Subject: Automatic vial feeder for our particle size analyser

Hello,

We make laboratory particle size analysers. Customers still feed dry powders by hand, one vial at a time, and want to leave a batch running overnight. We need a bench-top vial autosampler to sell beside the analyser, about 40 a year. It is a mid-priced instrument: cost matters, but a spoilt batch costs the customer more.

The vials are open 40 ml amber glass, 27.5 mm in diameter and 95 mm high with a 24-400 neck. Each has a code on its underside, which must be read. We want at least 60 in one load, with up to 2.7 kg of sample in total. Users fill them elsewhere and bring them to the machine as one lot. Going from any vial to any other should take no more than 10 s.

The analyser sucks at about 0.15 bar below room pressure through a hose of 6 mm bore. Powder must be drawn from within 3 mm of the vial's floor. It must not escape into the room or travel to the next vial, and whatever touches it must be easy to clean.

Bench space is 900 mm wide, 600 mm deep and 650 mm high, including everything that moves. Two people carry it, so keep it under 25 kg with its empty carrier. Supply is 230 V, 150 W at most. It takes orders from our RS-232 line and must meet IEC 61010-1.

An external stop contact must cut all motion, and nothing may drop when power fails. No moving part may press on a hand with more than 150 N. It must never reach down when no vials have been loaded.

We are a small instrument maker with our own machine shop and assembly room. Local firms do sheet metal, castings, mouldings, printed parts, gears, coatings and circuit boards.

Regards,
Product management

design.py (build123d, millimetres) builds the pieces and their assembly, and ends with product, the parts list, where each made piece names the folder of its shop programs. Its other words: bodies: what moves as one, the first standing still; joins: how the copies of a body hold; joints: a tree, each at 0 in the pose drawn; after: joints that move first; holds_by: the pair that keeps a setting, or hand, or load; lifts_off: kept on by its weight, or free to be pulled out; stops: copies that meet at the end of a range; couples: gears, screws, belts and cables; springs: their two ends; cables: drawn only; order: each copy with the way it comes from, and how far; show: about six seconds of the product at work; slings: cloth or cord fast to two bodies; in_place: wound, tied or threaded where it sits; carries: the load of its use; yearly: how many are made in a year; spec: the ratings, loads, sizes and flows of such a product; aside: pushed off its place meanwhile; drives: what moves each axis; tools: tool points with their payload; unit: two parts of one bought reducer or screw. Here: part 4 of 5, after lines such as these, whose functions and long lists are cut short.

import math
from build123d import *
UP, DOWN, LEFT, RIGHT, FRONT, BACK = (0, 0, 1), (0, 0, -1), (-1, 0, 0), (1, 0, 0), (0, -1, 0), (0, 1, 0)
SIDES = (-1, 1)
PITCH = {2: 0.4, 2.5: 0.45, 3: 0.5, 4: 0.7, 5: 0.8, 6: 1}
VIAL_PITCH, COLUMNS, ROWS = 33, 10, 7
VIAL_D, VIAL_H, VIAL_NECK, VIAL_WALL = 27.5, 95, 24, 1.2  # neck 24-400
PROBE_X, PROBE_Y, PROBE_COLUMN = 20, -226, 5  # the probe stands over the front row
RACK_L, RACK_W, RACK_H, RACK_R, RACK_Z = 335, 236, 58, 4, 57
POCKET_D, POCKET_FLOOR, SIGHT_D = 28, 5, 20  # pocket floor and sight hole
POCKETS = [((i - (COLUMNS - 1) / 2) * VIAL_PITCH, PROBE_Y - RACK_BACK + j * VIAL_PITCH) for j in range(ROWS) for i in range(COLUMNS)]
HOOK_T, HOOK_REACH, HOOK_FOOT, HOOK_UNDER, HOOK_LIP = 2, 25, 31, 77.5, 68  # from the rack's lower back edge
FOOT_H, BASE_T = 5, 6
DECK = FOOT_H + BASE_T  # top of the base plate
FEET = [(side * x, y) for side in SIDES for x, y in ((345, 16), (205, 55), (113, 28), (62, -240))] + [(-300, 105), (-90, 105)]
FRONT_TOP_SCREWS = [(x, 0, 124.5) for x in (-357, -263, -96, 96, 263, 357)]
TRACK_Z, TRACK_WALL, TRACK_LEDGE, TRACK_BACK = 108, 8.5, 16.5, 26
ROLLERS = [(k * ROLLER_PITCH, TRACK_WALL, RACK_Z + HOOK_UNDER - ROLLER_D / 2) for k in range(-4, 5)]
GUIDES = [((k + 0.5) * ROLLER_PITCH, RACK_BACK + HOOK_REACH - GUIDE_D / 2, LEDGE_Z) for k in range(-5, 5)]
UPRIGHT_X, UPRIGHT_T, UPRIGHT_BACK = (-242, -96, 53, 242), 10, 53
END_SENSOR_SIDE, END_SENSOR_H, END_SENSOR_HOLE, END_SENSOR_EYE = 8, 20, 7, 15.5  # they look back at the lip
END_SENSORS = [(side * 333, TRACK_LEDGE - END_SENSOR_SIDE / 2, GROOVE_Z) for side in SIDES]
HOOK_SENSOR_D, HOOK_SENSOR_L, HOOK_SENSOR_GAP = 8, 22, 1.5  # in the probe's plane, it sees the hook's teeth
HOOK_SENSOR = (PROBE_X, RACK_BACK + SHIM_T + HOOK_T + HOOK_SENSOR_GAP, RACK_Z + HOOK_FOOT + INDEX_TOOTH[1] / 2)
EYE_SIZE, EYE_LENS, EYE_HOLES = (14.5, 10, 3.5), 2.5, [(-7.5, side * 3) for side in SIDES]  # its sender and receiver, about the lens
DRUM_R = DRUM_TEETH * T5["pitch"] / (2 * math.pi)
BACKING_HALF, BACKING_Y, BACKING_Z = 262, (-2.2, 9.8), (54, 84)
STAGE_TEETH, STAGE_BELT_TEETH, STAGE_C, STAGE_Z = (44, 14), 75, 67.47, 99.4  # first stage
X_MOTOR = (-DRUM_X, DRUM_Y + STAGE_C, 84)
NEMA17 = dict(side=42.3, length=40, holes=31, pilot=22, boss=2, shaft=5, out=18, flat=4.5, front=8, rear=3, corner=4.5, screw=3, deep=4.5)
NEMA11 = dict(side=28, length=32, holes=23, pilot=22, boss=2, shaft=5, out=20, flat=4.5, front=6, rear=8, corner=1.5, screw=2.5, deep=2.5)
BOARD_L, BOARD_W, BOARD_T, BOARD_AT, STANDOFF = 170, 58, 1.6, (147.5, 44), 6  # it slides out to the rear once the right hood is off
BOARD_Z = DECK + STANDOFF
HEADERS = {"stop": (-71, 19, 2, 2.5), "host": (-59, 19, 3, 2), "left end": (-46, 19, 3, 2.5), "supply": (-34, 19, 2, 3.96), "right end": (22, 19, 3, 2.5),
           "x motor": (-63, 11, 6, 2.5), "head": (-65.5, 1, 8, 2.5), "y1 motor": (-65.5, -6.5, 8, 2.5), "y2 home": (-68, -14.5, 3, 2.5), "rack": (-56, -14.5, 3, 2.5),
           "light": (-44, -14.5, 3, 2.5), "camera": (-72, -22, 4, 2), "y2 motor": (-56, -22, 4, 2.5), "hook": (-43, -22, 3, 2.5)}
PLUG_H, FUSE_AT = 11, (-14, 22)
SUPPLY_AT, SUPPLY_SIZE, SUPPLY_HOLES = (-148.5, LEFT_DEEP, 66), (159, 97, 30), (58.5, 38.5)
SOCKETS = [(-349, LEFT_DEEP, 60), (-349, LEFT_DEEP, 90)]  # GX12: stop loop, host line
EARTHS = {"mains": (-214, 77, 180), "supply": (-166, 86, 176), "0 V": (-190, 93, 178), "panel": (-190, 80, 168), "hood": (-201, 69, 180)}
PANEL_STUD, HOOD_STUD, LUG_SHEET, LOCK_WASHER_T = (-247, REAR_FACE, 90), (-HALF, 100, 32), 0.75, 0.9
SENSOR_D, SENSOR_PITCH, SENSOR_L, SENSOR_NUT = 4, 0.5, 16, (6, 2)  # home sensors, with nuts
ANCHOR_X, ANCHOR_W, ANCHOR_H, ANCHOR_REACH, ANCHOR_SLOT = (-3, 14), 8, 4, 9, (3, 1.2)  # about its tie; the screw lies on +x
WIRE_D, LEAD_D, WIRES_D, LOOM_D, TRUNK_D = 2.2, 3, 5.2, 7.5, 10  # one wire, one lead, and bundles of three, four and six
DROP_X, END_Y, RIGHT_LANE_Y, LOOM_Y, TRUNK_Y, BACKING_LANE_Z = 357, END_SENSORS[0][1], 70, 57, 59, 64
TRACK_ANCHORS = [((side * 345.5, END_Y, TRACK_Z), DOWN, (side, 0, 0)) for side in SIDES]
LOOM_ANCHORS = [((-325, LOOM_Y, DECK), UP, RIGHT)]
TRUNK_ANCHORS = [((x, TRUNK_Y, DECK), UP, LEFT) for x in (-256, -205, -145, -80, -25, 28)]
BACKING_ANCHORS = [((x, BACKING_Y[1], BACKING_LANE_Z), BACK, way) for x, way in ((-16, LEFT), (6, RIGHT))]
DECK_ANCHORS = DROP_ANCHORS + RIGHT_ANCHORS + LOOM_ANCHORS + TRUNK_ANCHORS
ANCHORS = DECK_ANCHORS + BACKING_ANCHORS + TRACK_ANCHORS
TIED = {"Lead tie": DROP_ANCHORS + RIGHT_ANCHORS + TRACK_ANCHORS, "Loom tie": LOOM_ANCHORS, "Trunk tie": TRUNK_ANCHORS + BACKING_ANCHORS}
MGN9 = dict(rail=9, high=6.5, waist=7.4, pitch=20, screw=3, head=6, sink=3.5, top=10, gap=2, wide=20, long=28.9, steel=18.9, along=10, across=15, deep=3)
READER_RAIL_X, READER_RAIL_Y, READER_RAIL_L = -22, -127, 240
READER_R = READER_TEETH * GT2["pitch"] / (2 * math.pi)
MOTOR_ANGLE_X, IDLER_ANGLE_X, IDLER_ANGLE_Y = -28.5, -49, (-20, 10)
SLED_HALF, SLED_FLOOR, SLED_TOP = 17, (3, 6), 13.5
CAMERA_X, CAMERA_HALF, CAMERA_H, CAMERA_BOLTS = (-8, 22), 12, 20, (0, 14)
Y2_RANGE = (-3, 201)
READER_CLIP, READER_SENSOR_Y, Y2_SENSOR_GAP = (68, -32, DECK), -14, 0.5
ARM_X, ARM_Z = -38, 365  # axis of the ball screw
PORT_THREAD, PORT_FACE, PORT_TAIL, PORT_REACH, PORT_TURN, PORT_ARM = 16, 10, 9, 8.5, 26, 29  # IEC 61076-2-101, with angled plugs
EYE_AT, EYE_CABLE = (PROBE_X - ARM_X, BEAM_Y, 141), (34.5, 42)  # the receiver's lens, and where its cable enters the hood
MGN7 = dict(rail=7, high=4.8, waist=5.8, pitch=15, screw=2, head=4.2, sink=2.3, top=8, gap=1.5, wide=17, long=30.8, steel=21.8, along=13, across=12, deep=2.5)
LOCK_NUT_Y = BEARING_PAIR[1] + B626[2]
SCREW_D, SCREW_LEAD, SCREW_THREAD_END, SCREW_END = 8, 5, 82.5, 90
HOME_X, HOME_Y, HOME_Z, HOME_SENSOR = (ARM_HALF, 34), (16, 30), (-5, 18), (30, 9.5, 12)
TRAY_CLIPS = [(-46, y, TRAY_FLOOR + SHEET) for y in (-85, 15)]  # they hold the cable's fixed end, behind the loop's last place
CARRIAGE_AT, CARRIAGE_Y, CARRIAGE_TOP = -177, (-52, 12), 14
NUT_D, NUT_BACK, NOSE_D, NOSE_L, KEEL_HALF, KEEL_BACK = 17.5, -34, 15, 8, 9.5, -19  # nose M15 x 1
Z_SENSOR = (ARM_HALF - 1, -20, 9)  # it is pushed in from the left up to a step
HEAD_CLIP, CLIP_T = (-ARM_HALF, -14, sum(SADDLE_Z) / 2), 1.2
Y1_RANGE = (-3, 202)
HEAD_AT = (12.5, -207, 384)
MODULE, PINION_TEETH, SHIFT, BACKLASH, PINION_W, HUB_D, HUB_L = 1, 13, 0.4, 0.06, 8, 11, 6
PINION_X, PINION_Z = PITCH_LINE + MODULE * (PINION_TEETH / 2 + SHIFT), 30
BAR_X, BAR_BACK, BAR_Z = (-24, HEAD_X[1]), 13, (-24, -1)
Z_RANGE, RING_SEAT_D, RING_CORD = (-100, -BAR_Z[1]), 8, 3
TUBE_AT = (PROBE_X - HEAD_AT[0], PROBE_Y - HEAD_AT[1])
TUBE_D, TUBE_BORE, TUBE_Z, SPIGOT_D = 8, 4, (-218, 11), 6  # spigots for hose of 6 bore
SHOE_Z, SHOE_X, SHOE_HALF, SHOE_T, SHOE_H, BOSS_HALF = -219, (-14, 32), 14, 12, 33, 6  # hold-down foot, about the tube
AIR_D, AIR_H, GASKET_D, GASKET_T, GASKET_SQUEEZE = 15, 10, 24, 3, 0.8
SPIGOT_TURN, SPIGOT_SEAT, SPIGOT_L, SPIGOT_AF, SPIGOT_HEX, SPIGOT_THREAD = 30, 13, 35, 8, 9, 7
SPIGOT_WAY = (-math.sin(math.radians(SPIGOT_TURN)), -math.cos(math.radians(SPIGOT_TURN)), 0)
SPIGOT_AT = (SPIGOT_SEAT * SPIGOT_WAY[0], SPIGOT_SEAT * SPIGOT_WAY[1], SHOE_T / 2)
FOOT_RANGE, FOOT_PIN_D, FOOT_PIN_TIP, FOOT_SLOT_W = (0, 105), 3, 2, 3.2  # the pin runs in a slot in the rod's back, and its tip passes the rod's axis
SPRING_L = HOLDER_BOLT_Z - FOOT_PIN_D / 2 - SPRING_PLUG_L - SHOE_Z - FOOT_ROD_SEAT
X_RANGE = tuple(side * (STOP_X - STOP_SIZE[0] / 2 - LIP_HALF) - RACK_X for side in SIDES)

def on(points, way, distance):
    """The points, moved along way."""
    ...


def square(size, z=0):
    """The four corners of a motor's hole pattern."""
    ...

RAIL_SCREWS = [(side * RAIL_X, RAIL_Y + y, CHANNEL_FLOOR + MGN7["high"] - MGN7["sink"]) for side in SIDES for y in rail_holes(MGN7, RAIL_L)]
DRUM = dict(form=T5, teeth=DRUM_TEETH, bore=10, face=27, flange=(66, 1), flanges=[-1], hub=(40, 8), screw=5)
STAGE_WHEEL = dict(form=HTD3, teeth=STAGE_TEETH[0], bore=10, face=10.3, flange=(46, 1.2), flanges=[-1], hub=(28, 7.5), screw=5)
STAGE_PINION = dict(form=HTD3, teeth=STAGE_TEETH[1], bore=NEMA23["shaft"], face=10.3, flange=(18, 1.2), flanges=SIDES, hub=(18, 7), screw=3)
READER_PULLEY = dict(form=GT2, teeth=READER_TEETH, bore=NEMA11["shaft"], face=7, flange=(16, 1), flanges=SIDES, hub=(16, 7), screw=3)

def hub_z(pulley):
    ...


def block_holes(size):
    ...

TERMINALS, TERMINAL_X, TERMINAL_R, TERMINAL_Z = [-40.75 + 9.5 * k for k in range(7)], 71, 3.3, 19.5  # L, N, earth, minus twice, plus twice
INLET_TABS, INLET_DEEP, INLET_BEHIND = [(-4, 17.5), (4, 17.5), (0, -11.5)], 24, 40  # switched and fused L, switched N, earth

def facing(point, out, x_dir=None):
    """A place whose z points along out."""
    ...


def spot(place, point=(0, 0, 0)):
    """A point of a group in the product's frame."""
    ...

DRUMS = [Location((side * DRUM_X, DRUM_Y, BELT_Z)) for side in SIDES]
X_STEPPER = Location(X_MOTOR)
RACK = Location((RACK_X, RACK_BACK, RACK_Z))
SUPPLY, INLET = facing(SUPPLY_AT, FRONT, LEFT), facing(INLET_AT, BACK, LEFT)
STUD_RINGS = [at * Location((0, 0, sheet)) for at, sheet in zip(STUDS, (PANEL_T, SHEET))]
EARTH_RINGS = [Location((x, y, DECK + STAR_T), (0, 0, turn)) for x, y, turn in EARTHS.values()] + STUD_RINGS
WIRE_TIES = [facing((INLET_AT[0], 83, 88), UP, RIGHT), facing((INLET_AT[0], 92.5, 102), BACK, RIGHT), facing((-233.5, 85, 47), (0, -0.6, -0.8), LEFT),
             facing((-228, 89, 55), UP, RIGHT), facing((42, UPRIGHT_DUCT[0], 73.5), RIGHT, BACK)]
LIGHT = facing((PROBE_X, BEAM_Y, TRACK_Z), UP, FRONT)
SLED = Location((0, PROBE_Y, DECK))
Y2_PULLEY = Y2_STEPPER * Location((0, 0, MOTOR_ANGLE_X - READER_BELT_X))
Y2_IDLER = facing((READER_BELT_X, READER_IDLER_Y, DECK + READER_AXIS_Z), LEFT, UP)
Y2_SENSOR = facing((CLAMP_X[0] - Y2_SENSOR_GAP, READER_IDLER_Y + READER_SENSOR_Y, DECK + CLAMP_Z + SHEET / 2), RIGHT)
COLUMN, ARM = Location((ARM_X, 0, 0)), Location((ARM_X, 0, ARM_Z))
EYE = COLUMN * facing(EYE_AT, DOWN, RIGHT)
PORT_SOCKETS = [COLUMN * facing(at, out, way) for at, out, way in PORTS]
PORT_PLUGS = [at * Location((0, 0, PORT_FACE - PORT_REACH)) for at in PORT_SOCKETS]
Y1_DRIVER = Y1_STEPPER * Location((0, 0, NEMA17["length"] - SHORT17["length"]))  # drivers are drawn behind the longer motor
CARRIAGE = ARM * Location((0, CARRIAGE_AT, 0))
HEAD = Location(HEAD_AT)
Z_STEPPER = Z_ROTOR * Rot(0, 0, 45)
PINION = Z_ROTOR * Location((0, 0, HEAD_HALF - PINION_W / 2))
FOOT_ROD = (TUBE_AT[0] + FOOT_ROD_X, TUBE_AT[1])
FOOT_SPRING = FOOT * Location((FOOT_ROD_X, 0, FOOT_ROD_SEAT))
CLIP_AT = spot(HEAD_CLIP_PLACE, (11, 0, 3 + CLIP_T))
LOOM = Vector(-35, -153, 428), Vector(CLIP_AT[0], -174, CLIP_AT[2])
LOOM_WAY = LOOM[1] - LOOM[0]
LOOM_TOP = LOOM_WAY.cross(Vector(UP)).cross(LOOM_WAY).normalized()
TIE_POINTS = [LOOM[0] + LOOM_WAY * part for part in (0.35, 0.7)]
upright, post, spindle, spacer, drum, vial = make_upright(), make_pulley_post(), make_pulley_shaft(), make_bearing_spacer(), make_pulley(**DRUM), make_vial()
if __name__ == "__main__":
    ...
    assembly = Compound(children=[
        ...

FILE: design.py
        *[RACK * Location((x, y, POCKET_FLOOR)) * vial for x, y in POCKETS],  # Vial
    ])


# ---- The product

def copies(name, last, first=1):
    return [f"{name}-{k}" for k in range(first, last + 1)]


def made(name, material, finish, **more):
    return {name: {"folder": name.lower().replace(" ", "_"), "material": material, "finish": finish, **more}}


def unit(name, material, finish, grams, **more):
    return {"bought": name, "material": material, "finish": finish, "grams": grams, **more}


def thread(male, d, pitch, start, way, length):
    return {"male": male, "d": d, "pitch": pitch, "from": list(start), "to": list(on([start], way, length)[0])}


def tapped_in(points, way, m, depth):
    return [thread(False, m, PITCH[m], point, way, depth) for point in points]


def pulley_unit(name, pulley, grams):
    hub = pulley["hub"][0] / 2
    return unit(name, "aluminium", "aluminium", grams, threads=tapped_in([(hub, 0, hub_z(pulley))], LEFT, pulley["screw"], hub - pulley["bore"] / 2))


def hinge(name, on_body, at, axis):
    return {"name": name, "type": "hinge", "on": on_body, "moves": name, "at": list(at), "axis": list(axis)}


def put(names, way, travel):
    return {"put": names.split(", ") if isinstance(names, str) else names, "from": list(way), "travel": travel}


def group(name, steps, way, travel):
    return [{"group": name, "steps": steps}, put(["@" + name], way, travel)]


def run(body, corners, radius):
    """A cable's way along straight lines, with round bends at the corners."""
    corners = [Vector(corner) for corner in corners]
    ways = [(b - a).normalized() for a, b in zip(corners, corners[1:])]
    points = [(corners[0], ways[0])]
    for corner, before, after in zip(corners[1:], ways, ways[1:]):
        lead = radius * math.tan(math.radians(before.get_angle(after)) / 2)
        points += [(corner - before * lead, before), (corner + after * lead, after)]
    points.append((corners[-1], ways[-1]))
    points = [p for p, q in zip(points, points[1:]) if (p[0] - q[0]).length > 0.5] + points[-1:]
    return [[body, [round(v, 2) for v in at], [round(v, 3) for v in way]] for at, way in points]


def cable(d, finish, *corners):
    return {"d": d, "finish": finish, "through": run("frame", corners, 3.4 * d)}


def plug(name, z, shift=0):
    """The last two corners of a cable that comes down from the height z on to a header."""
    x, y = BOARD_AT[0] + HEADERS[name][0] + shift, BOARD_AT[1] + HEADERS[name][1]
    return (x, y, z), (x, y, BOARD_Z + BOARD_T + PLUG_H)


def terminal(k, corner=-233.5):
    """The side of a screw of the supply, under its cover, and a corner to the left of it."""
    x, y, z = spot(SUPPLY, (TERMINAL_X + TERMINAL_R, TERMINALS[k], TERMINAL_Z - 1.3))
    return (x, y, z), (corner, y, z)


def tab(k):
    """A receptacle of the inlet, and a corner in front of it."""
    return [spot(INLET, (*INLET_TABS[k], -INLET_BEHIND - reach)) for reach in (0, 8)]


def earth(name, lead):
    """A corner in line with an earth terminal, and the end of its barrel."""
    return [spot(EARTH_RINGS[list(EARTHS).index(name)], (17 + reach, 0, 2)) for reach in (lead, 0)]


def tied(tie, angle, along=0):
    """A wire's place in a tie of three, or so far along from it."""
    return spot(tie * Rot(0, 0, angle), (1.4, 0, along))


def down_the_trio(angle, z, name):
    x, y, _ = tied(EARTH_TRIO, angle)
    return (x, y, z), tied(EARTH_TRIO, angle), (x, y, earth(name, 0)[1][2]), *earth(name, 8)


def down_the_pair(angle):
    return tied(SUPPLY_PAIR, angle, -16), tied(SUPPLY_PAIR, angle, 32)


def in_bundle(anchor, bundle, d, angle):
    """A lead's place against the wall of a tie on the deck; the angle counts from the rear upward."""
    (x, y, z), r = anchor[0], (bundle - d) / 2
    return x, y + r * math.cos(math.radians(angle)), z + ANCHOR_H + bundle / 2 + r * math.sin(math.radians(angle))


def in_loom(d, angle):
    return in_bundle(LOOM_ANCHORS[0], LOOM_D, d, angle)


def in_trunk(d, angle, first=0):
    """The trunk lies on the deck, 30 under the belt, and twists until each lead faces its header."""
    places = [in_bundle(anchor, TRUNK_D, d, angle + 34 * max(0, k - 1)) for k, anchor in enumerate(TRUNK_ANCHORS)]
    return places[first:] + on(places[-1:], RIGHT, 9)


def from_socket(at, place):
    return *on([at], FRONT, 10), *on([at], FRONT, 24), (at[0], *place[1:]), place


def from_end(side):
    """An end sensor's lead, tied under the track and again on the deck, passes 20 outside the belt."""
    sensor, high = END_SENSORS[side > 0], TRACK_Z - ANCHOR_H - LEAD_D / 2
    return sensor, (sensor[0], END_Y, high), (side * DROP_X, END_Y, high), (side * DROP_X, END_Y, FLOOR_Z)


def on_backing(start, back, up):
    return [(x, BACKING_Y[1] + ANCHOR_H + TRUNK_D / 2 + back, BACKING_LANE_Z + up) for x in (start, BACKING_ANCHORS[1][0][0] + 6)]


def through_duct(angle, start, name):
    _, y, z = tied(SENSOR_TRIO, angle)
    return (start, y, z), (UPRIGHT_X[2] + 15, y, z), *plug(name, z + 4 * math.sin(math.radians(angle)))


AL, AL_SHEET, STEEL, STAINLESS, FREE_STAINLESS = "aluminium 6061-T6", "aluminium 5052-H32", "steel DC01", "stainless steel 316", "stainless steel 303"
WHITE, BLACK, SATIN, BRIGHT = "#f6f5f3 paint", "black anodised", "anodised aluminium", "stainless steel"
SERVO = "closed-loop NEMA 17 stepper motor with encoder and driver, motor 20 long, 24 V 1 A, 0.1 N m"
BRAKED_SERVO = "closed-loop NEMA 17 stepper motor with encoder, driver and spring-applied brake of 0.3 N m, 24 V 1.5 A, 0.42 N m"
X_STEP = "closed-loop NEMA 23 stepper motor with encoder and driver, D shaft 6.35, 24 V 2.8 A, 1.2 N m"
Y2_STEP = "NEMA stepper motor 11, 28 x 32, D shaft 5, 0.06 N m, 0.67 A"
PORT_SOCKET = "prewired panel socket M12, coding A, 8 poles, rear mount in M16 x 1.5, potted lead cut to length, 30 V, 2 A"
PORT_PLUG = "moulded angled plug of a drag-chain cordset M12, coding A, 8 poles, 30 V, 2 A, TPE cable for 10 million bends at a radius of 5 d"
BALL_SCREW, ARM_RAIL, READER_RAIL = "ball screw and nut 8 x 5, thread 359 long", "profile rail and carriage miniature 7, long, 245 long", "profile rail and carriage miniature 9, 240 long"
BIG_ROLLER, SMALL_ROLLER, IDLER = "ball-bearing track roller 19 x 6 on stud M4", "ball-bearing track roller 10 x 4 on stud M3", "ball-bearing idler pulley GT2, 20 teeth, bore 5"
# Set screws, and the screws of motors, rails, carriage, head and probe, go in with medium thread locker.
FASTENERS = {
    "ISO4762 M2x5": ["Arm rail screw"], "ISO4762 M2x8": ["Rack light screw"], "ISO4762 M2x10": ["Carriage screw"], "ISO4762 M2.5x5": ["Reader motor screw"], "ISO4762 M3x6": ["Sled screw"],
    "ISO4762 M3x8": ["Reader rail screw", "Angle screw", "Arm motor screw"], "ISO4762 M3x16": ["End block screw", "Retainer screw"],
    "ISO4762 M4x8": ["Bracket screw", "Earth screw"], "ISO4762 M4x12": ["Bridge screw"], "ISO4762 M4x16": ["X motor screw", "Backing screw"],
    "ISO4762 M4x20": ["Bearing block screw", "Adapter screw", "Saddle screw", "Stop screw"], "ISO4762 M4x25": ["Holder screw"], "ISO4762 M5x10": ["Post plate screw"],
    "ISO4762 M5x20": ["Idler screw", "Head screw"], "ISO4762 M5x25": ["Tie bolt"], "ISO4762 M6x25": ["Arm screw"], "ISO10642 M4x10": ["Tie screw"],
    "ISO10642 M2.5x8": ["Lid screw"], "ISO10642 M3x6": ["Inlet screw"], "ISO10642 M3x8": ["Front top screw", "Camera screw"],
    "ISO10642 M3x10": ["Sensor box screw", "Channel screw", "Anchor screw"], "ISO10642 M3x12": ["End sensor screw"],
    "ISO10642 M3x20": ["Probe motor screw"], "ISO10642 M4x12": ["Column screw", "Column cap screw", "Shelf screw"], "ISO10642 M4x16": ["Track screw", "Post screw"],
    "ISO10642 M5x16": ["Upright screw"], "ISO10642 M6x20": ["Pedestal screw"], "ISO7380 M3x5": ["Lip screw", "Supply screw"], "ISO7380 M3x6": ["Board screw"],
    "ISO7380 M3x8": ["Front screw", "Rear screw", "Hood screw", "Cover screw", "Tray screw"], "ISO7380 M4x8": ["Camera clip screw"], "ISO7380 M4x10": ["Head clip screw", "Tray clip screw"],
    "ISO7380 M4x12": ["Hook screw", "Home bracket screw"], "ISO4026 M3x3": ["Pinion screw", "Probe sensor screw"],
    "ISO4026 M3x5": ["X motor pulley screw", "Reader pulley screw"], "ISO4026 M4x16": ["Tube screw"], "ISO4026 M5x5": ["Column set screw"], "ISO4026 M5x8": ["Stage pulley screw"],
    "ISO4026 M5x12": ["Conveyor pulley screw"], "ISO4026 M5x40": ["Jack screw"],
    "TAPPING 2.2x9.5": ["Rack sensor screw"], "TAPPING 2.9x9.5": ["Clamp screw"], "TAPPING 2.9x16": ["Sensor box back screw"],
    "ISO4032 M4": ["Earth nut"], "ISO10511 M4": ["X motor nut", "Tray clip nut"], "ISO7040 M5": ["Idler nut"], "STUD M4x10": ["Earth stud"],
    "ISO2338 3x12": ["Saddle dowel", "End block dowel", "Adapter dowel", "Holder dowel"],
    "ISO2338 4x12": ["Reader stop", "Bearing block dowel", "Channel dowel", "Head dowel"], "ISO2338 5x16": ["Pedestal dowel", "Arm dowel"], "DIN6799 8": ["E-clip"],
}
HEADER_COPIES = ["Supply header-1", "Motor header-1", "Stop header-1", *copies("Head header", 2), *copies("Sensor header", 6), "Four-way header-1", "Host header-1", "Camera header-1"]
Y1_MOTOR = [f"Servo {part}-1" for part in ("caps", "stator", "driver", "shaft")]
Z_MOTOR = [f"Probe motor {part}-1" for part in ("caps", "stator", "brake", "driver", "shaft")]
VIALS = copies("Vial", COLUMNS * ROWS)
ANCHOR_TIES = {f"{name}-{k}": f"Tie anchor-{ANCHORS.index(anchor) + 1}" for name, anchors in TIED.items() for k, anchor in enumerate(anchors, 1)}
FOOT_LANDS = HEAD_AT[2] + SHOE_Z - GASKET_T + GASKET_SQUEEZE - (RACK_Z + POCKET_FLOOR + VIAL_H)
FOOT_LIFT = -Z_RANGE[0] - FOOT_LANDS
UNDER_BLOCKS = [(name, y < CARRIAGE_AT + 25) for name, (_, y, _) in zip(copies("Arm rail screw", len(RAIL_SCREWS)), RAIL_SCREWS)]


def spindle_copies(k):
    return [f"Pulley shaft-{k}", f"Bearing spacer-{k}", f"E-clip-{k}", f"Conveyor pulley-{k}", f"Conveyor pulley screw-{k}", *copies("Post bearing inner ring", 2 * k, 2 * k - 1)]


def bearing(name, k):
    return [f"{name} bearing inner ring-{k}", f"{name} bearing outer ring-{k}"]


def post_steps(k):
    shaft = [{"put": [f"Pulley shaft-{k}"]}, put(bearing("Post", 2 * k), DOWN, 32), put([f"Bearing spacer-{k}"], DOWN, 24), put(bearing("Post", 2 * k - 1), DOWN, 14),
             put([f"E-clip-{k}"], LEFT, 16)]
    steps = [{"put": [f"Pulley post-{k}"]}, put([f"Post plate-{k}"], DOWN, 10), put(copies("Post screw", 3 * k, 3 * k - 2), DOWN, 20), *group(f"shaft {k}", shaft, UP, 36),
             put([f"Circlip-{k}"], UP, 70), put([f"Conveyor pulley-{k}"], UP, 62), put([f"Conveyor pulley screw-{k}"], RIGHT, 20)]
    return [*group(f"post {k}", steps, UP, 100), put(copies("Post plate screw", 2 * k, 2 * k - 1), UP, 15)]


def earth_stud(k, out):
    inside = [-v for v in out]
    return [put([f"Earth stud-{k}"], out, 12), put([f"Earth terminal-{k + len(EARTHS)}"], inside, 12), put([f"Earth washer-{k + len(EARTHS)}"], inside, 12),
            put([f"Earth nut-{k}"], inside, 12)]


def anchor_steps(anchors, way):
    numbers = [ANCHORS.index(anchor) + 1 for anchor in anchors]
    return [put([f"Tie anchor-{k}" for k in numbers], way, 10), put([f"Anchor screw-{k}" for k in numbers], way, 14)]


def dip(seconds):
    """The foot lands on a vial and stays there while the tube goes to the bottom; then both come up."""
    return [{"move": {"Z": -FOOT_LANDS}, "seconds": 0.2}, {"move": {"Z": Z_RANGE[0], "foot": FOOT_LIFT}, "seconds": seconds},
            {"move": {"Z": -FOOT_LANDS, "foot": 0}, "seconds": seconds}, {"move": {"Z": 0}, "seconds": 0.2}]


# Supply rails
#   Mains 90 to 250 V, 3.15 A slow fuse and two-pole switch in the inlet; L and N go to the supply's covered terminals, earth alone to its own screw on the base plate.
#   Four more screws earth the supply, its 0 V, the rear panel and the left hood, which cover the mains; the coat is masked round their studs.
#   24 V, 6.5 A from the supply to header J1, with a slow fuse of 5 A in a holder (F1): 5 V converter, and the two rails below.
#   24 V for the drives, 4 A at peak, through two switches in series, transistor Q1 and relay K1. The stop loop (stop socket, J3) opens each of them.
#   Each drive has a slow fuse of its own in a holder, under the rating of its plugs and cores: X 2 A (F3), Y1 1.5 A (F4), Z 1.5 A (F5), reader 1 A (F6).
#   Q1 rises slowly after K1 has closed, so the contact meets no inrush; the processor holds it off after a stop or an alarm until the host restarts the run.
#   24 V for the eight sensors and the stop loop, 0.17 A, behind a resettable fuse of 0.5 A (F2). The socket takes a stop button or a shorting plug.
#   5 V, 1 A from the converter on the board: processor, line driver, camera (0.35 A).
# Drives and inputs
#   X motor, 2.8 A a phase and 1.5 A from the rail: own driver and encoder, J2 (24 V, 0 V, step, direction, enable, alarm), 6 x 0.34 mm2.
#   Y1 motor, 1 A from the rail: own driver and encoder, J5 (the same, with home signal and sensor supply), 8 x 0.25 mm2 by the column's rear socket.
#   Z motor and brake, 1.2 A from the rail: own driver and encoder, J6 (as J5), 8 x 0.25 mm2 of drag-chain grade by the column's side socket and the tray.
#   The Z driver lifts the brake only while it is supplied, enabled and not tripped. The brake's 0.3 N m hold 46 N; probe and foot weigh 7 N.
#   Reader motor, 0.67 A: DRV8825 on the board, J11, 4 x 0.25 mm2.   All four drivers share one enable and one alarm line: a trip of one stops them all.
#   The home sensors of Y1 and Z plug into their motors' drivers.   Rack light J7, rack sensor J8, reader home J9, end sensors J12 and J13, hook sensor J14: 3 x 0.14 mm2 each.
#   Camera: J10 (5 V, 0 V, two data lines).   Host socket: J4, RS-232 (two data lines, 0 V). Both have the smaller PH plugs, 4 and 3 x 0.14 mm2.
#   The probe dips only while the light passes a slot of the hook and the hook sensor sees a tooth. No rack, the hook's end or a broken lead forbids it,
#   and both signals must drop between two columns. If the lip covers an end sensor, X runs only toward the middle; the rack lifts off there.
#   X and Y1 move only while the Z home sensor sees its magnet. The Y1 driver is set to trip at 60 N, so the head does not crush a finger, and the Z driver at 20 N.
#   The processor lets the probe dip only where the camera has just read a code, so a rack without vials forbids it too.
GREY, DARK, GREEN = "grey plastic", "black rubber", "green plastic"
SIDE_TAIL, REAR_TAIL = (spot(at, (0, 0, -PORT_TAIL)) for at in PORT_SOCKETS)
SIDE_PLUG, REAR_PLUG = (spot(at, (PORT_ARM, 0, PORT_TURN)) for at in PORT_PLUGS)
TRAY_X, TRAY_REAR, TRAY_Z = spot(ARM * Location(TRAY_CLIPS[1]), (11, 0, 3 + CLIP_T))
LOOP_R, LOOP_Y = math.hypot(CLIP_AT[0] - TRAY_X, CLIP_AT[2] - TRAY_Z) / 2, CLIP_AT[1] - 12
CAMERA_Z, CAMERA_CLIP_Z = DECK + SLED_FLOOR[1] + CAMERA_H / 2, DECK + CLIP_T + 1.5
HOME_AT, Y2_HOME_AT, Z_HOME_AT = (spot(at, (0, 0, -SENSOR_L)) for at in (ARM * facing(HOME_SENSOR, FRONT), Y2_SENSOR, CARRIAGE * facing(Z_SENSOR, RIGHT)))
EYE_END, LIGHT_END = (spot(at, (EYE_LENS - EYE_SIZE[0], 0, -EYE_SIZE[2] / 2)) for at in (EYE, LIGHT))
X_SOCKET, Y1_SOCKET, Y1_HOME_SOCKET = spot(X_STEPPER, (10, -30.8, -63.5)), spot(Y1_DRIVER, (0, -30, -57)), spot(Y1_DRIVER, (27, -11.5, -44))
FLOOR_Z, HOOK_END = DECK + ANCHOR_H + LEAD_D / 2, on([HOOK_SENSOR], BACK, HOOK_SENSOR_L)[0]
STOP_LEAD, HOST_LEAD, END_LEAD, STRAP = (in_loom(d, angle) for d, angle in ((LEAD_D, 45), (LEAD_D, 135), (LEAD_D, 225), (WIRE_D, 315)))

SUPPLY_PAIR, MAINS_PAIRS, EARTH_TRIO, SENSOR_TRIO = WIRE_TIES[2], WIRE_TIES[:2], WIRE_TIES[3], WIRE_TIES[4]
CABLES = [
    # L and N are tied together near both ends, so a loose one stays by the other
    cable(WIRE_D, "brown plastic", *tab(0), tied(MAINS_PAIRS[0], 0, -4), tied(MAINS_PAIRS[0], 0, 14), tied(MAINS_PAIRS[1], 0, 4), *terminal(0, -245)[::-1]),
    cable(WIRE_D, "blue plastic", *tab(1), tied(MAINS_PAIRS[0], 180, -4), tied(MAINS_PAIRS[0], 180, 14), tied(MAINS_PAIRS[1], 180, 4), *terminal(1, -252)[::-1]),
    cable(WIRE_D, GREEN, *tab(2), *earth("mains", 8)),
    cable(WIRE_D, GREEN, *terminal(2), *down_the_trio(180, terminal(2)[0][2], "supply")),
    cable(WIRE_D, GREEN, *terminal(3), *down_the_trio(60, terminal(3)[0][2], "0 V")),
    cable(WIRE_D, GREEN, spot(STUD_RINGS[0], (17, 0, 2)), spot(STUD_RINGS[0], (25, 0, 2)), *down_the_trio(300, PANEL_STUD[2] + 25, "panel")),
    # the hood's strap keeps its slack in the bay left of the motor's bracket, low and away from the belts
    cable(WIRE_D, GREEN, spot(STUD_RINGS[1], (17, 0, 2)), spot(STUD_RINGS[1], (26, 0, 2)), (-360, 74, 50), (-360, 123, 50), (-342.5, 123, STRAP[2]), (-342.5, *STRAP[1:]), STRAP,
          *in_trunk(WIRE_D, 320)[:1], (-246, 62, 17), *earth("hood", 10)),
    cable(WIRE_D, "black plastic", *terminal(4), *down_the_pair(270), *in_trunk(WIRE_D, 338, 1), (54, 59, 44), (104, 59, 44), *plug("supply", 44, 2)),  # 0 V
    cable(WIRE_D, "red plastic", *terminal(5), *down_the_pair(90), *in_trunk(WIRE_D, 297, 1), (54, 59.5, 41), (101.5, 59, 41), *plug("supply", 41, -2)),  # 24 V
    cable(4.5, GREY, X_SOCKET, (-282, *X_SOCKET[1:]), (-271, *in_trunk(4.5, 45)[0][1:]), *in_trunk(4.5, 45), (58, 55.6, 45), *plug("x motor", 45)),
    cable(LEAD_D, GREY, *from_socket(SOCKETS[0], STOP_LEAD), *in_trunk(LEAD_D, 125), (60, 63, 40), *plug("stop", 40)),
    cable(LEAD_D, GREY, *from_socket(SOCKETS[1], HOST_LEAD), *in_trunk(LEAD_D, 185), (58, 68.5, 41), *plug("host", 41)),
    cable(LEAD_D, DARK, *from_end(-1), (-DROP_X, END_LEAD[1], FLOOR_Z), END_LEAD, *in_trunk(LEAD_D, 245), (58, 65, 44.5), *plug("left end", 44.5)),
    cable(LEAD_D, DARK, *from_end(1), (DROP_X, RIGHT_LANE_Y, FLOOR_Z), (245, RIGHT_LANE_Y, FLOOR_Z), (220, RIGHT_LANE_Y, 40), *plug("right end", 40)),
    cable(2, DARK, Y2_HOME_AT, (-72.5, *Y2_HOME_AT[1:]), (-72.5, -10, Y2_HOME_AT[2]), (-72, 6, 37), *on_backing(-60, -3.5, 0), (46, 27, 66.5), *plug("y2 home", 66.5)),
    cable(3.6, GREY, (MOTOR_ANGLE_X + NEMA11["length"], -262, 19), (74, -262, 14), (74, -22, 14), (74, 6, 39), *plug("y2 motor", 46)),
    cable(2.4, DARK, EYE_END, (ARM_X + EYE_CABLE[0], *EYE_END[1:]), spot(COLUMN, (*EYE_CABLE, EYE_END[2])), spot(COLUMN, (*EYE_CABLE, 110)), *through_duct(0, 24, "rack")),
    cable(2.4, DARK, LIGHT_END, (PROBE_X, 36, LIGHT_END[2]), *through_duct(120, 31, "light")),
    cable(2.4, DARK, HOOK_END, (PROBE_X, 30, HOOK_END[2]), *through_duct(240, 27, "hook")),
    # the leads of the column's two sockets drop through the pedestal, and are drawn forward to the backing
    cable(5, DARK, SIDE_TAIL, (-36, *SIDE_TAIL[1:]), (-35, 43, 260), (-35, 43, 92), *on_backing(-36, 0, 2.5), *plug("head", BACKING_LANE_Z + 2.5)),
    cable(5, DARK, REAR_TAIL, (ARM_X, 98, REAR_TAIL[2]), (-42, 49, 190), (-42, 43, 92), *on_backing(-42, 0, -2.5), *plug("y1 motor", BACKING_LANE_Z - 2.5)),
    cable(5, DARK, REAR_PLUG, (*REAR_PLUG[:2], 288), (*Y1_SOCKET[:2], 321), Y1_SOCKET),
    cable(2, DARK, HOME_AT, (HOME_AT[0], 40, HOME_AT[2]), (Y1_HOME_SOCKET[0], 80, Y1_HOME_SOCKET[2]), Y1_HOME_SOCKET),
    # the camera's cable rolls in a flat loop beside the sled
    {"d": 3, "finish": DARK, "through": run("reader", [(14, PROBE_Y - CAMERA_HALF, CAMERA_Z), (14, -274, CAMERA_Z), (READER_CLIP[0], -274, CAMERA_Z), (READER_CLIP[0], -246, CAMERA_Z)], 26)
     + run("frame", [(READER_CLIP[0], READER_CLIP[1] - 6, CAMERA_CLIP_Z), (READER_CLIP[0], -21, CAMERA_CLIP_Z), (64, 8, 40.5), *plug("camera", 40.5)], 10)},
    # the head's cable rolls in the tray on the arm's left side, from a clip on the saddle to two in the tray
    {"d": 6, "finish": DARK, "through": run("carriage", [spot(Z_STEPPER, (7, 29, -62)), (1, -138.5, 442.5), LOOM[0], *TIE_POINTS, LOOM[1], (CLIP_AT[0], CLIP_AT[1] - 5, CLIP_AT[2])], 19)
     + run("carriage", [(CLIP_AT[0], LOOP_Y, CLIP_AT[2]), (CLIP_AT[0], LOOP_Y - LOOP_R, CLIP_AT[2]), (TRAY_X, LOOP_Y - LOOP_R, TRAY_Z), (TRAY_X, LOOP_Y, TRAY_Z)], LOOP_R)
     + run("frame", [(TRAY_X, TRAY_REAR - 5, TRAY_Z), (TRAY_X, TRAY_REAR + 18, TRAY_Z), (SIDE_PLUG[0], SIDE_PLUG[1] - 10, SIDE_PLUG[2]), SIDE_PLUG], 24)},
    {"d": 2, "finish": "#d9773c plastic", "through": run("carriage", [Z_HOME_AT, (-76, *Z_HOME_AT[1:]), *[LOOM[0] + LOOM_WAY * part - LOOM_TOP * 4 for part in (1.25, 0.15)],
                                                                      spot(Z_STEPPER, (-9, 36, -63)), spot(Z_STEPPER, (-9, 27, -63))], 7)},
]

product = {
    "name": "Vial autosampler with rack conveyor",
    "yearly": 40,
    "pieces": {
        **made("Base plate", AL_SHEET, "aluminium"), **made("Upright", AL, "aluminium"), **made("Track", AL, WHITE), **made("Belt backing", AL, BLACK),
        **made("Track stop", "acetal (POM)", "white plastic"), **made("Post plate", "mild steel S235", "zinc steel"),
        **made("Front panel", AL_SHEET, WHITE), **made("Rear panel", AL_SHEET, WHITE), **made("Right hood", STEEL, WHITE), **made("Left hood", STEEL, WHITE),
        **made("Reader cover", STEEL, WHITE), **made("Pulley post", AL, "aluminium"), **made("Pulley shaft", FREE_STAINLESS, BRIGHT), **made("Bearing spacer", FREE_STAINLESS, BRIGHT),
        **made("Motor bracket", STEEL, "zinc steel"), **made("Controller board", "FR4", "green plastic"), **made("Motor angle", "aluminium 6063-T6", "aluminium"),
        **made("Idler angle", "aluminium 6063-T6", "aluminium"), **made("Reader sled", "PA12", "black plastic"), **made("Belt clamp", STEEL, "zinc steel"),
        **made("Pedestal", AL, "aluminium"), **made("Column tie", AL_SHEET, "aluminium"), **made("Bearing block", AL, BLACK),
        **made("Column", "aluminium 6063-T6", WHITE), **made("Column cap", AL, SATIN), **made("Sensor shelf", AL, WHITE),
        **made("Sensor box", "PA12", "white plastic"), **made("Arm plate", AL, WHITE), **made("Arm channel", AL, SATIN), **made("End block", AL, BLACK),
        **made("Bearing retainer", AL, BLACK), **made("Motor adapter", AL, BLACK), **made("Home bracket", AL, SATIN), **made("Cable tray", STEEL, WHITE),
        **made("Carriage", AL, BLACK), **made("Carriage lid", AL_SHEET, SATIN), **made("Saddle", AL, SATIN), **made("Head", AL, SATIN),
        **made("Pinion", "phosphor bronze", "bronze"), **made("Pinion cap", "acetal (POM)", "white plastic"), **made("Round rack", FREE_STAINLESS, BRIGHT),
        **made("Guide rod", FREE_STAINLESS, BRIGHT), **made("Bridge", AL, SATIN), **made("Lower bar", AL, SATIN), **made("Probe holder", AL, SATIN),
        **made("Suction tube", STAINLESS, BRIGHT), **made("Gasket", "foam", "black rubber"),
        **made("Foot", STAINLESS, BRIGHT, threads=tapped_in([SPIGOT_AT], -Vector(SPIGOT_WAY), 5, SPIGOT_SEAT - AIR_D / 2)),
        **made("Foot rod", STAINLESS, BRIGHT), **made("Foot spring", "stainless steel 304", BRIGHT), **made("Wiper sleeve", "PTFE", "white plastic"),
        **made("Spring plug", "acetal (POM)", "white plastic"), **made("Foot pin", FREE_STAINLESS, BRIGHT), **made("Hook shim", "PET", "white plastic"),
        **made("Air spigot", STAINLESS, BRIGHT, threads=[thread(True, 5, 0.8, (0, 0, -1.5), DOWN, SPIGOT_THREAD - 1.5)]),
        **made("Vial rack", "acetal (POM)", "#e9e6f2 plastic"), **made("Rack hook", "stainless steel 304", BRIGHT),
        **{name: {"bought": size, "finish": BRIGHT} for size, names in FASTENERS.items() for name in names},
        "Rubber foot": {"bought": "FOOT 20x5"}, "Bumper": {"bought": "FOOT 8x3"}, "Buffer clip": {"bought": "DIN6799 8", "finish": "blackened spring steel"},
        "Buffer ring": {"bought": "ORING 8x3"}, "Cap ring": {"bought": "ORING 20x1"}, "Home magnet": {"bought": "MAGNET 4x2"},
        "Post bearing inner ring": {"bought": "BEARING 6000"}, "Post bearing outer ring": {"bought": "BEARING 6000"},
        "Screw bearing inner ring": {"bought": "BEARING 626"}, "Screw bearing outer ring": {"bought": "BEARING 626"},
        "Earth washer": unit("spring lock washer DIN 127 M4, 4.1 x 7.6 x 0.9", "spring steel", "zinc steel", 0.2),
        "Toothed washer": unit("toothed lock washer DIN 6797 A M4, 4.3 x 8 x 0.5", "spring steel", "zinc steel", 0.1),
        "Circlip": unit("bore circlip DIN 472 26 x 1.2, groove 27.2 x 1.3", "spring steel", "blackened spring steel", 1.6),
        "Track roller stud": unit(BIG_ROLLER, "bearing steel", "bright steel", 3, threads=[thread(True, 4, 0.7, (0, 0, 0), DOWN, 5)]),
        "Track roller": unit(BIG_ROLLER, "bearing steel", "bright steel", 8),
        "Guide roller stud": unit(SMALL_ROLLER, "bearing steel", "bright steel", 1, threads=[thread(True, 3, 0.5, (0, 0, 0), DOWN, 5)]),
        "Guide roller": unit(SMALL_ROLLER, "bearing steel", "bright steel", 1.5),
        "Conveyor pulley": pulley_unit("toothed pulley T5, 40 teeth, for a 25 mm belt, one flange, bored 10, with set screw hole", DRUM, 235),
        "Stage pulley": pulley_unit("toothed pulley HTD 3M, 44 teeth, for a 9 mm belt, one flange, bored 10, with set screw hole", STAGE_WHEEL, 50),
        "X motor pulley": pulley_unit("toothed pulley HTD 3M, 14 teeth, for a 9 mm belt, bored 6.35, with set screw hole", STAGE_PINION, 7),
        "Reader pulley": pulley_unit("toothed pulley GT2, 20 teeth, for a 6 mm belt, bored 5, with set screw hole", READER_PULLEY, 6),
        "Idler sleeve": unit(IDLER, "bearing steel", "bright steel", 2), "Idler wheel": unit(IDLER, "aluminium", "aluminium", 3),
        "Conveyor belt": unit("timing belt T5, 25 wide, 1400 long, 280 teeth, with pin joint, nylon-faced, 3 mm red grip coating ground to 0.1", "rubber", "#d3284a rubber", 190, flexible=True),
        "Slide tape": unit("self-adhesive PTFE slide tape 25 x 0.5, 520 long", "PTFE", "grey plastic", 14, flexible=True),
        "Stage belt": unit("timing belt round-tooth 3 mm, 9 wide, endless, 225 long, 75 teeth", "rubber", "black rubber", 5, flexible=True),
        "Reader belt": unit("timing belt round-tooth 2 mm, 6 wide, endless, 550 long, 275 teeth", "rubber", "black rubber", 4, flexible=True),
        "X motor caps": unit(X_STEP, "die-cast aluminium", "aluminium", 106), "X motor stator": unit(X_STEP, "laminated steel", "black paint", 588),
        "X motor shaft": unit(X_STEP, FREE_STAINLESS, "ground steel", 6), "X motor driver": unit(X_STEP, "die-cast aluminium", "black paint", 70),
        "Reader motor caps": unit(Y2_STEP, "die-cast aluminium", "aluminium", 19, threads=tapped_in(square(NEMA11["holes"]), DOWN, 2.5, NEMA11["deep"])),
        "Reader motor stator": unit(Y2_STEP, "laminated steel", "black paint", 87), "Reader motor shaft": unit(Y2_STEP, FREE_STAINLESS, "ground steel", 3.5),
        **{f"{name} {part}": piece for name, motor, stator, driver in (("Servo", SERVO, 70, 80), ("Probe motor", BRAKED_SERVO, 223, 55)) for part, piece in (
            ("caps", unit(motor, "die-cast aluminium", "aluminium", 53, threads=tapped_in(square(NEMA17["holes"]), DOWN, 3, NEMA17["deep"]))),
            ("stator", unit(motor, "laminated steel", "black paint", stator)), ("shaft", unit(motor, FREE_STAINLESS, "ground steel", 4)),
            ("driver", unit(motor, "die-cast aluminium", "#9a9aa0 paint", driver)))},
        "Probe motor brake": unit(BRAKED_SERVO, "steel", "#9a9aa0 paint", 120),
        "Ball screw": unit(BALL_SCREW, "bearing steel", "bright steel", 135, threads=[thread(True, 6, 0.75, (0, 0, LOCK_NUT_Y), UP, SCREW_THREAD_END - LOCK_NUT_Y)]),
        "Ball nut": unit(BALL_SCREW, "bearing steel", "grey steel", 30, threads=[thread(True, NOSE_D, 1, (0, 0, NUT_BACK), UP, NOSE_L)]),
        "Lock nut": unit("prevailing-torque hexagon nut M6 x 0.75 with collar, 10 across flats", "steel", "blackened steel", 3,
                         threads=[thread(False, 6, 0.75, (0, 0, LOCK_NUT_Y), UP, SCREW_THREAD_END - 0.5 - LOCK_NUT_Y)]),
        "Coupling": unit("disc coupling with clamp hubs 16 x 20, bores 5 and 5", "aluminium", "aluminium", 9),
        "Arm rail": unit(ARM_RAIL, "bearing steel", "ground steel", 54),
        "Arm rail block": unit(ARM_RAIL, "bearing steel", "ground steel", 15, threads=tapped_in(block_holes(MGN7), DOWN, 2, MGN7["deep"])),
        "Reader rail": unit(READER_RAIL, "bearing steel", "ground steel", 91),
        "Reader rail block": unit(READER_RAIL, "bearing steel", "ground steel", 16, threads=tapped_in(block_holes(MGN9), DOWN, 3, MGN9["deep"])),
        "Rod bush": unit("wrapped composite bush 10 x 12 x 10", "mild steel strip with sintered bronze and PTFE lining", "tin-plated steel", 2.6),
        "Foot bush": unit("wrapped composite bush 8 x 10 x 12", "mild steel strip with sintered bronze and PTFE lining", "tin-plated steel", 2.5),
        "Guide bush": unit("food-grade polymer sleeve bush 8 x 10 x 22", "acetal (POM)", "white plastic", 0.9),
        "Wiper ring": unit("garter ring 7.5 x 1.5, FKM of 70 Shore A, drawn as stretched on its seat", "rubber FKM", "black rubber", 0.1),
        "Front bellows": unit("folded way-cover bellows 50 wide, 22 folds, self-adhesive ends", "coated fabric", "black rubber", 8, flexible=True),
        "Rear bellows": unit("folded way-cover bellows 50 wide, 15 folds with stiffeners at the crests, self-adhesive ends", "coated fabric", "black rubber", 9, flexible=True),
        **{name: unit(f"{kind} proximity sensor M4 x 0.5, 16 long, range {reach} mm, 24 V NPN", "stainless steel", BRIGHT, 2,
                      threads=[thread(True, SENSOR_D, SENSOR_PITCH, (0, 0, 0), DOWN, SENSOR_L)]) for name, kind, reach in (("Home sensor", "Hall", 6), ("Reader sensor", "inductive", 1.5))},
        "Sensor nut": unit("thin nut M4 x 0.5, 6 across flats", "stainless steel", BRIGHT, 0.3, threads=[thread(False, SENSOR_D, SENSOR_PITCH, (0, 0, 0), UP, SENSOR_NUT[1])]),
        "Probe sensor": unit("Hall proximity sensor, smooth barrel 4 x 16, range 6 mm, 24 V NPN", "stainless steel", BRIGHT, 2),
        "End sensor": unit("inductive proximity sensor 8 x 8 x 20, side face, flush, range 2 mm, 24 V NPN", "zinc alloy", "nickel", 5,
                           threads=tapped_in([(0, -END_SENSOR_SIDE / 2, END_SENSOR_HOLE)], BACK, 3, END_SENSOR_SIDE)),
        "Hook sensor": unit("inductive proximity sensor M8 x 1, 22 long, flush, range 3 mm on all metals, 24 V NPN", "stainless steel", BRIGHT, 6,
                            threads=[thread(True, HOOK_SENSOR_D, 1, (0, 0, 0), DOWN, HOOK_SENSOR_L)]),
        "Hook sensor nut": unit("thin nut M8 x 1, 13 across flats", "stainless steel", BRIGHT, 3, threads=[thread(False, HOOK_SENSOR_D, 1, (0, 0, 0), UP, 4)]),
        **{name: unit(f"through-beam photoelectric sensor, flat, 14.5 x 10 x 3.5, range 150 mm, 24 V NPN: {part}", "PBT", "black plastic", 1)
           for name, part in (("Rack light", "sender"), ("Rack sensor", "receiver"))},
        "Camera": unit("2D code reader camera module with light, 5 V 1.8 W", "ABS", "black plastic", 18, threads=tapped_in([(x, 0, 0) for x in CAMERA_BOLTS], UP, 3, 6)),
        "Mirror": unit("front-surface mirror 18 x 20 x 1", "glass", "chrome", 1),
        "Window": unit("dark red filter glass 40 x 246 x 2", "glass", "#140a0a plastic", 49),  # the glass passes the reader's red light
        "Vial": unit("amber glass vial 40 ml, 27.5 x 95, neck 24-400", "glass", "#2a0904 plastic", 24),  # clear amber glass
        "Power supply": unit("enclosed power supply 24 V 150 W, 6.5 A, 159 x 97 x 30, with terminal cover", "aluminium", "aluminium", 480,
                             threads=tapped_in([(i * SUPPLY_HOLES[0], j * SUPPLY_HOLES[1], 0) for i in SIDES for j in SIDES], UP, 3, 3)),  # its maker lets a screw enter 2 mm
        "Mains inlet": unit("IEC appliance inlet with switch and fuse, C14, 10 A, screwed, prewired with insulated receptacles, slow fuse 3.15 A", "pa6", "black plastic", 30),
        "Stop socket": unit("GX aviation connector, 12 mm panel socket, 2 pins, 125 V, 5 A", "zinc alloy", "nickel", 6, threads=[thread(True, 12, 1, (0, 0, 0), UP, 9.5)]),
        "Host socket": unit("GX aviation connector, 12 mm panel socket, 4 pins, 125 V, 5 A", "zinc alloy", "nickel", 6, threads=[thread(True, 12, 1, (0, 0, 0), UP, 9.5)]),
        "Socket nut": unit("panel nut M12 x 1, 14 across flats", "brass", "nickel", 1, threads=[thread(False, 12, 1, (0, 0, 0), UP, 2)]),
        "Column socket": unit(PORT_SOCKET, "brass", "nickel", 20,
                              threads=[thread(True, PORT_THREAD, 1.5, (0, 0, 0), UP, PORT_FACE), thread(False, 12, 1, (0, 0, PORT_FACE), DOWN, PORT_REACH + 0.5)]),
        "Column socket nut": unit("panel nut M16 x 1.5, 19 across flats", "brass", "nickel", 2.8, threads=[thread(False, PORT_THREAD, 1.5, (0, 0, 0), UP, 3)]),
        "Cable plug": unit(PORT_PLUG, "pa6", "black plastic", 9.4), "Cable plug ring": unit(PORT_PLUG, "zinc alloy", "nickel", 13.5, threads=[thread(True, 12, 1, (0, 0, 0), UP, PORT_REACH)]),
        **{name: unit(f"cable tie 2.5 x {length}, nylon, 80 N", "pa6", "black plastic", 0.1, flexible=True)
           for name, length in (("Cable tie", 100), ("Wire tie", 60), ("Lead tie", 80), ("Loom tie", 120), ("Trunk tie", 140))},
        "Tie anchor": unit("nylon anchor for cable ties, 17 x 8 x 4, countersunk for M3", "pa6", "white plastic", 0.5),
        "Earth terminal": unit("crimp ring terminal M4, 0.5-1.5 mm2", "copper, tinned", "tin", 0.6),
        "Standoff": unit("brass board standoff M3, 6 high, with stud", "brass", "brass", 1.4,
                         threads=[thread(True, 3, 0.5, (0, 0, 0), DOWN, BASE_T), thread(False, 3, 0.5, (0, 0, STANDOFF), DOWN, 5)]),
        "Grommet": unit("slit rubber grommet, bore 2.6, for a 5 mm hole", "rubber", "black rubber", 0.1),
        "Camera clip": unit("nylon cable clip for 3 mm, screw M4", "pa6", "black plastic", 0.6, flexible=True),
        **{name: unit("nylon cable clip for 6 mm, screw M4", "pa6", "black plastic", 0.7, flexible=True) for name in ("Head clip", "Tray clip")},
        **{name: unit(f"keyed header with plug, JST {kind}, {pins} pins", "pa6", "white plastic", 1) for name, kind, pins in (
            ("Supply header", "VH 10 A", 2), ("Motor header", "XH 3 A", 6), ("Stop header", "XH 3 A", 2), ("Sensor header", "XH 3 A", 3),
            ("Four-way header", "XH 3 A", 4), ("Head header", "XH 3 A", 8), ("Host header", "PH 2 A", 3), ("Camera header", "PH 2 A", 4))},
    },
    "bodies": {
        "frame": ["Base plate-1"],
        "rack": ["Vial rack-1", "Hook shim-1", "Rack hook-1", *copies("Hook screw", 5), *VIALS],
        "drive pulley": [*spindle_copies(1), "Stage pulley-1", "Stage pulley screw-1"],
        "idler pulley": spindle_copies(2),
        "X rotor": ["X motor shaft-1", "X motor pulley-1", "X motor pulley screw-1"],
        **{f"track roller {k}": [f"Track roller-{k}"] for k in range(1, len(ROLLERS) + 1)},
        **{f"guide roller {k}": [f"Guide roller-{k}"] for k in range(1, len(GUIDES) + 1)},
        "carriage": ["Carriage-1", "Ball nut-1", *copies("Arm rail block", 2), *copies("Carriage screw", 8), "Probe sensor-1", "Probe sensor screw-1", "Carriage lid-1", *copies("Lid screw", 2),
                     *copies("Saddle dowel", 2), "Saddle-1", *copies("Saddle screw", 2), "Head clip-1", "Head clip screw-1", *copies("Cable tie", 2), "Head-1", *copies("Head screw", 2),
                     *copies("Head dowel", 2), *copies("Rod bush", 4), *copies("Probe motor screw", 4), "Pinion cap-1", "Cap ring-1", *Z_MOTOR[:-1]],
        "Y1 rotor": ["Ball screw-1", *copies("Screw bearing inner ring", 3), "Lock nut-1", "Coupling-1", "Servo shaft-1"],
        "probe": ["Round rack-1", "Guide rod-1", "Buffer ring-1", "Buffer clip-1", "Bridge-1", *copies("Bridge screw", 2), "Lower bar-1", "Probe holder-1", *copies("Holder screw", 2),
                  "Holder dowel-1", "Suction tube-1", "Tube screw-1", "Foot bush-1", "Foot pin-1", "Spring plug-1", *copies("Home magnet", 2)],
        "Z rotor": ["Probe motor shaft-1", "Pinion-1", "Pinion screw-1"],
        "foot": ["Foot-1", "Guide bush-1", "Wiper sleeve-1", "Wiper ring-1", "Gasket-1", "Air spigot-1", "Foot rod-1", "Foot spring-1"],
        "reader": ["Reader sled-1", "Reader rail block-1", *copies("Sled screw", 4), "Camera-1", *copies("Camera screw", 2), "Mirror-1", "Belt clamp-1", *copies("Clamp screw", 2)],
        "Y2 rotor": ["Reader motor shaft-1", "Reader pulley-1", "Reader pulley screw-1"],
        "reader idler": ["Idler wheel-1"],
    },
    "joins": [
        *[[name, "Base plate-1", "glue"] for name in copies("Rubber foot", len(FEET))],
        *[[name, "Base plate-1", "press"] for name in copies("Pedestal dowel", 2) + copies("Reader stop", 2)],
        *[[name, "Arm plate-1", "press"] for name in copies("Arm dowel", 2) + copies("Bearing block dowel", 2) + copies("Channel dowel", 2)],
        *[[name, seat, "press"] for dowel, seat in (("Saddle dowel", "Carriage-1"), ("End block dowel", "Arm channel-1"), ("Adapter dowel", "Bearing block-1"), ("Head dowel", "Head-1"))
          for name in copies(dowel, 2)],
        *[[f"Post bearing inner ring-{k}", f"Pulley shaft-{(k + 1) // 2}", "press"] for k in range(1, 5)],
        *[[f"Post bearing outer ring-{k}", f"Pulley post-{(k + 1) // 2}", "press"] for k in range(1, 5)],
        *[[f"E-clip-{k}", f"Pulley shaft-{k}", "snap"] for k in (1, 2)], *[[f"Circlip-{k}", f"Pulley post-{k}", "snap"] for k in (1, 2)],
        *[[name, "Controller board-1", "solder"] for name in HEADER_COPIES],
        ["Earth stud-1", "Rear panel-1", "press"], ["Earth stud-2", "Left hood-1", "press"],
        ["Screw bearing inner ring-3", "Ball screw-1", "press"],
        ["Coupling-1", "Ball screw-1", "clamp"], ["Coupling-1", "Servo shaft-1", "clamp"],
        *[[name, "Arm channel-1", "glue"] for name in copies("Bumper", 2)], *[[name, "Bearing retainer-1", "glue"] for name in copies("Bumper", 4, 3)],
        ["Front bellows-1", "End block-1", "glue"], ["Rear bellows-1", "Bearing block-1", "glue"],
        ["Front bellows-1", "Carriage-1", "glue"], ["Rear bellows-1", "Carriage-1", "glue"],
        *[[name, "Head-1", "press"] for name in copies("Rod bush", 4)], ["Cap ring-1", "Head-1", "press"], ["Cap ring-1", "Pinion cap-1", "snap"],
        ["Buffer clip-1", "Guide rod-1", "snap"], *[[name, "Lower bar-1", "glue"] for name in copies("Home magnet", 2)],
        *[[name, "Probe holder-1", "press"] for name in ("Foot bush-1", "Holder dowel-1")], ["Foot rod-1", "Foot-1", "glue"], ["Gasket-1", "Foot-1", "glue"],
        ["Guide bush-1", "Foot-1", "press"], ["Wiper ring-1", "Wiper sleeve-1", "snap"], *[[tie, anchor, "tie"] for tie, anchor in ANCHOR_TIES.items()],
        ["Grommet-1", "Right hood-1", "snap"], ["Mirror-1", "Reader sled-1", "glue"], ["Window-1", "Reader cover-1", "glue"], ["Slide tape-1", "Belt backing-1", "glue"],
        *[[name, "Vial rack-1", "rests"] for name in VIALS],
    ],
    "joints": [
        # From either end sensor on, the hook is clear of the sensor box, and the rack lifts off
        {"name": "X", "type": "slide", "on": "frame", "moves": "rack", "at": spot(RACK, (0, HOOK_REACH, HOOK_UNDER)), "axis": [1, 0, 0], "range": list(X_RANGE), "lifts_off": True},
        {"name": "Y1", "type": "slide", "on": "frame", "moves": "carriage", "at": spot(CARRIAGE), "axis": [0, 1, 0], "range": list(Y1_RANGE)},
        # The foot does not move first: the vial holds it back while the probe goes down
        {"name": "Z", "type": "slide", "on": "carriage", "moves": "probe", "at": spot(HEAD, (0, 0, PINION_Z)), "axis": [0, 0, 1], "range": list(Z_RANGE), "after": {"foot": FOOT_LIFT}},
        {"name": "foot", "type": "slide", "on": "probe", "moves": "foot", "at": spot(HEAD, (*FOOT_ROD, BAR_Z[0])), "axis": [0, 0, 1], "range": list(FOOT_RANGE), "holds_by": "load"},
        {"name": "Y2", "type": "slide", "on": "frame", "moves": "reader", "at": spot(SLED, (READER_RAIL_X, 0, MGN9["high"])), "axis": [0, 1, 0], "range": list(Y2_RANGE)},
        hinge("drive pulley", "frame", spot(DRUMS[0]), UP), hinge("idler pulley", "frame", spot(DRUMS[1]), UP), hinge("X rotor", "frame", X_MOTOR, UP),
        hinge("Y1 rotor", "frame", spot(ARM), BACK), hinge("Z rotor", "carriage", spot(PINION), BACK),
        hinge("Y2 rotor", "frame", spot(Y2_PULLEY), RIGHT), hinge("reader idler", "frame", spot(Y2_IDLER), RIGHT),
        *[hinge(f"track roller {k}", "frame", at, BACK) for k, at in enumerate(ROLLERS, 1)],
        *[hinge(f"guide roller {k}", "frame", at, UP) for k, at in enumerate(GUIDES, 1)],
    ],
    "stops": [
        *[{"joint": "X", "at": at, "between": ["Rack hook-1", name]} for at, name in zip(X_RANGE, copies("Track stop", 2))],
        {"joint": "Y1", "at": Y1_RANGE[0], "between": ["Carriage-1", "Bumper-1"]}, {"joint": "Y1", "at": Y1_RANGE[1], "between": ["Carriage-1", "Bumper-3"]},
        {"joint": "Z", "at": Z_RANGE[0], "between": ["Buffer ring-1", "Rod bush-4"]}, {"joint": "Z", "at": Z_RANGE[1], "between": ["Lower bar-1", "Head-1"]},
        *[{"joint": "foot", "at": at, "between": ["Foot rod-1", "Foot pin-1"]} for at in FOOT_RANGE],
        {"joint": "Y2", "at": Y2_RANGE[0], "between": ["Reader sled-1", "Reader stop-1"]}, {"joint": "Y2", "at": Y2_RANGE[1], "between": ["Reader sled-1", "Reader stop-2"]},
    ],
    "couples": [
        {"follows": "drive pulley", "drive": "X", "between": ["Conveyor pulley-1", "Vial rack-1"], "ratio": math.degrees(1 / DRUM_R), "belt": "Conveyor belt-1"},
        {"follows": "idler pulley", "drive": "drive pulley", "between": ["Conveyor pulley-2", "Conveyor pulley-1"], "belt": "Conveyor belt-1"},
        {"follows": "X rotor", "drive": "drive pulley", "between": ["X motor pulley-1", "Stage pulley-1"], "ratio": STAGE_TEETH[0] / STAGE_TEETH[1], "belt": "Stage belt-1"},
        {"follows": "Y1 rotor", "drive": "Y1", "ratio": -360 / SCREW_LEAD, "between": ["Ball screw-1", "Ball nut-1"], "unit": True},
        {"follows": "Z rotor", "drive": "Z", "ratio": 360 / (math.pi * MODULE * PINION_TEETH), "between": ["Pinion-1", "Round rack-1"]},
        {"follows": "Y2 rotor", "drive": "Y2", "between": ["Reader pulley-1", "Belt clamp-1"], "ratio": math.degrees(1 / READER_R), "belt": "Reader belt-1"},
        {"follows": "reader idler", "drive": "Y2 rotor", "between": ["Idler wheel-1", "Reader pulley-1"], "belt": "Reader belt-1"},
        *[{"follows": f"track roller {k}", "drive": "X", "between": [f"Track roller-{k}", "Rack hook-1"], "friction": True} for k in range(3, 8)],
        *[{"follows": f"guide roller {k}", "drive": "X", "between": [f"Guide roller-{k}", "Rack hook-1"], "friction": True} for k in range(4, 8)],
    ],
    "springs": [{"copy": "Foot spring-1", "from": ["foot", spot(FOOT_SPRING)], "to": ["probe", spot(FOOT_SPRING, (0, 0, SPRING_L))]}],
    "slings": [["Front bellows-1", "frame", "carriage"], ["Rear bellows-1", "frame", "carriage"]],  # they fold, but never come taut
    "drives": [  # peak: the holding torque through the gearing, at 90 % or a little more; rated: half of it
        {"joint": "X", "by": ["X motor stator-1", "X motor shaft-1"], "rated": 52, "peak": 105, "speed": 100},
        {"joint": "Y1", "by": ["Servo stator-1", "Servo shaft-1"], "rated": 56, "peak": 113, "speed": 120},
        {"joint": "Z", "by": ["Probe motor stator-1", "Probe motor shaft-1"], "rated": 30, "peak": 60, "speed": 60, "brake": True},
        {"joint": "Y2", "by": ["Reader motor stator-1", "Reader motor shaft-1"], "rated": 4.5, "peak": 9, "speed": 120},
    ],
    "tools": [{"on": "Suction tube-1", "at": spot(HEAD, (*TUBE_AT, TUBE_Z[0])), "payload_kg": 0.1},
              {"on": "Vial rack-1", "at": spot(RACK, (0, -RACK_W / 2, RACK_H)), "payload_kg": 2.7}],
    "carries": [{"on": ["Vial rack-1"], "newtons": 27}],
    "cables": CABLES,
    "order": [
        {"put": ["Base plate-1"]},
        put(copies("Pedestal dowel", 2) + copies("Reader stop", 2), UP, 20),
        put(copies("Upright", 4), UP, 20), put(copies("Upright screw", 8), DOWN, 20),
        put(copies("Standoff", 6) + copies("Toothed washer", len(EARTHS)), UP, 15), *anchor_steps(DECK_ANCHORS, UP),
        *[put(copies(name, len(EARTHS)), UP, 15) for name in ("Earth terminal", "Earth washer", "Earth screw")],
        *post_steps(1), *post_steps(2), put("Jack screw-1", LEFT, 45),
        put("Stage pulley-1", UP, 25), put("Stage pulley screw-1", RIGHT, 15),
        *group("X motor", [{"put": ["Motor bracket-1"]}, put("X motor caps-1, X motor stator-1, X motor driver-1, X motor shaft-1", DOWN, 95), put(copies("X motor screw", 4), DOWN, 80),
                           put(copies("X motor nut", 4), UP, 12), put("X motor pulley-1", UP, 25), put("X motor pulley screw-1", spot(Rot(0, 0, 180 / STAGE_TEETH[1]), RIGHT), 10)], UP, 100),
        put(copies("Bracket screw", 4), UP, 15),
        *group("backing", [{"put": ["Belt backing-1"]}, *anchor_steps(BACKING_ANCHORS, BACK)], FRONT, 25), put(copies("Backing screw", 4), FRONT, 25), put("Slide tape-1", FRONT, 10),
        {"put": ["Stage belt-1"], "in_place": "wound"},  # an endless belt is laid over its slackened pulleys
        *group("pedestal", [{"put": ["Pedestal-1"]}, put("Column tie-1", DOWN, 10), put(copies("Tie bolt", 2), UP, 50)], UP, 110), put(copies("Pedestal screw", 4), DOWN, 25),
        *group("track", [{"put": ["Track-1"]}, *[put([f"Track roller stud-{k}", f"Track roller-{k}"], BACK, 25) for k in range(1, len(ROLLERS) + 1)],
                         *[put([f"Guide roller stud-{k}", f"Guide roller-{k}"], UP, 15) for k in range(1, len(GUIDES) + 1)],
                         put(copies("Track stop", 2), UP, 25), put(copies("Stop screw", 2), UP, 25), put(copies("End sensor", 2), UP, 25), put(copies("End sensor screw", 2), FRONT, 15),
                         *anchor_steps(TRACK_ANCHORS, DOWN), put("Rack light-1", DOWN, 10), put(copies("Rack light screw", 2), DOWN, 12)], UP, 50),
        put(copies("Track screw", 4) + copies("Tie screw", 2), UP, 40),
        {"put": ["Conveyor belt-1"], "in_place": "threaded"},  # it is drawn in open, pinned shut and tensioned by the jack screw

        {"group": "board", "steps": [{"put": ["Controller board-1"]}, put(HEADER_COPIES, UP, 15)]}, {"put": ["@board"], "path": [[0, 0, 3], [0, 70, 0]]},
        put(copies("Board screw", 6), UP, 15),
        {"put": ["Front panel-1"], "path": [[0, -25, 0], [0, 0, 135]]}, put(copies("Front screw", 4) + copies("Front top screw", len(FRONT_TOP_SCREWS)), FRONT, 15),
        put("Hook sensor-1", BACK, 10), put("Hook sensor nut-1", BACK, 18),
        put("Reader rail-1, Reader rail block-1", UP, 20), {**put(copies("Reader rail screw", 2), UP, 15), "aside": {"Reader rail block-1": [0, 50, 0]}},
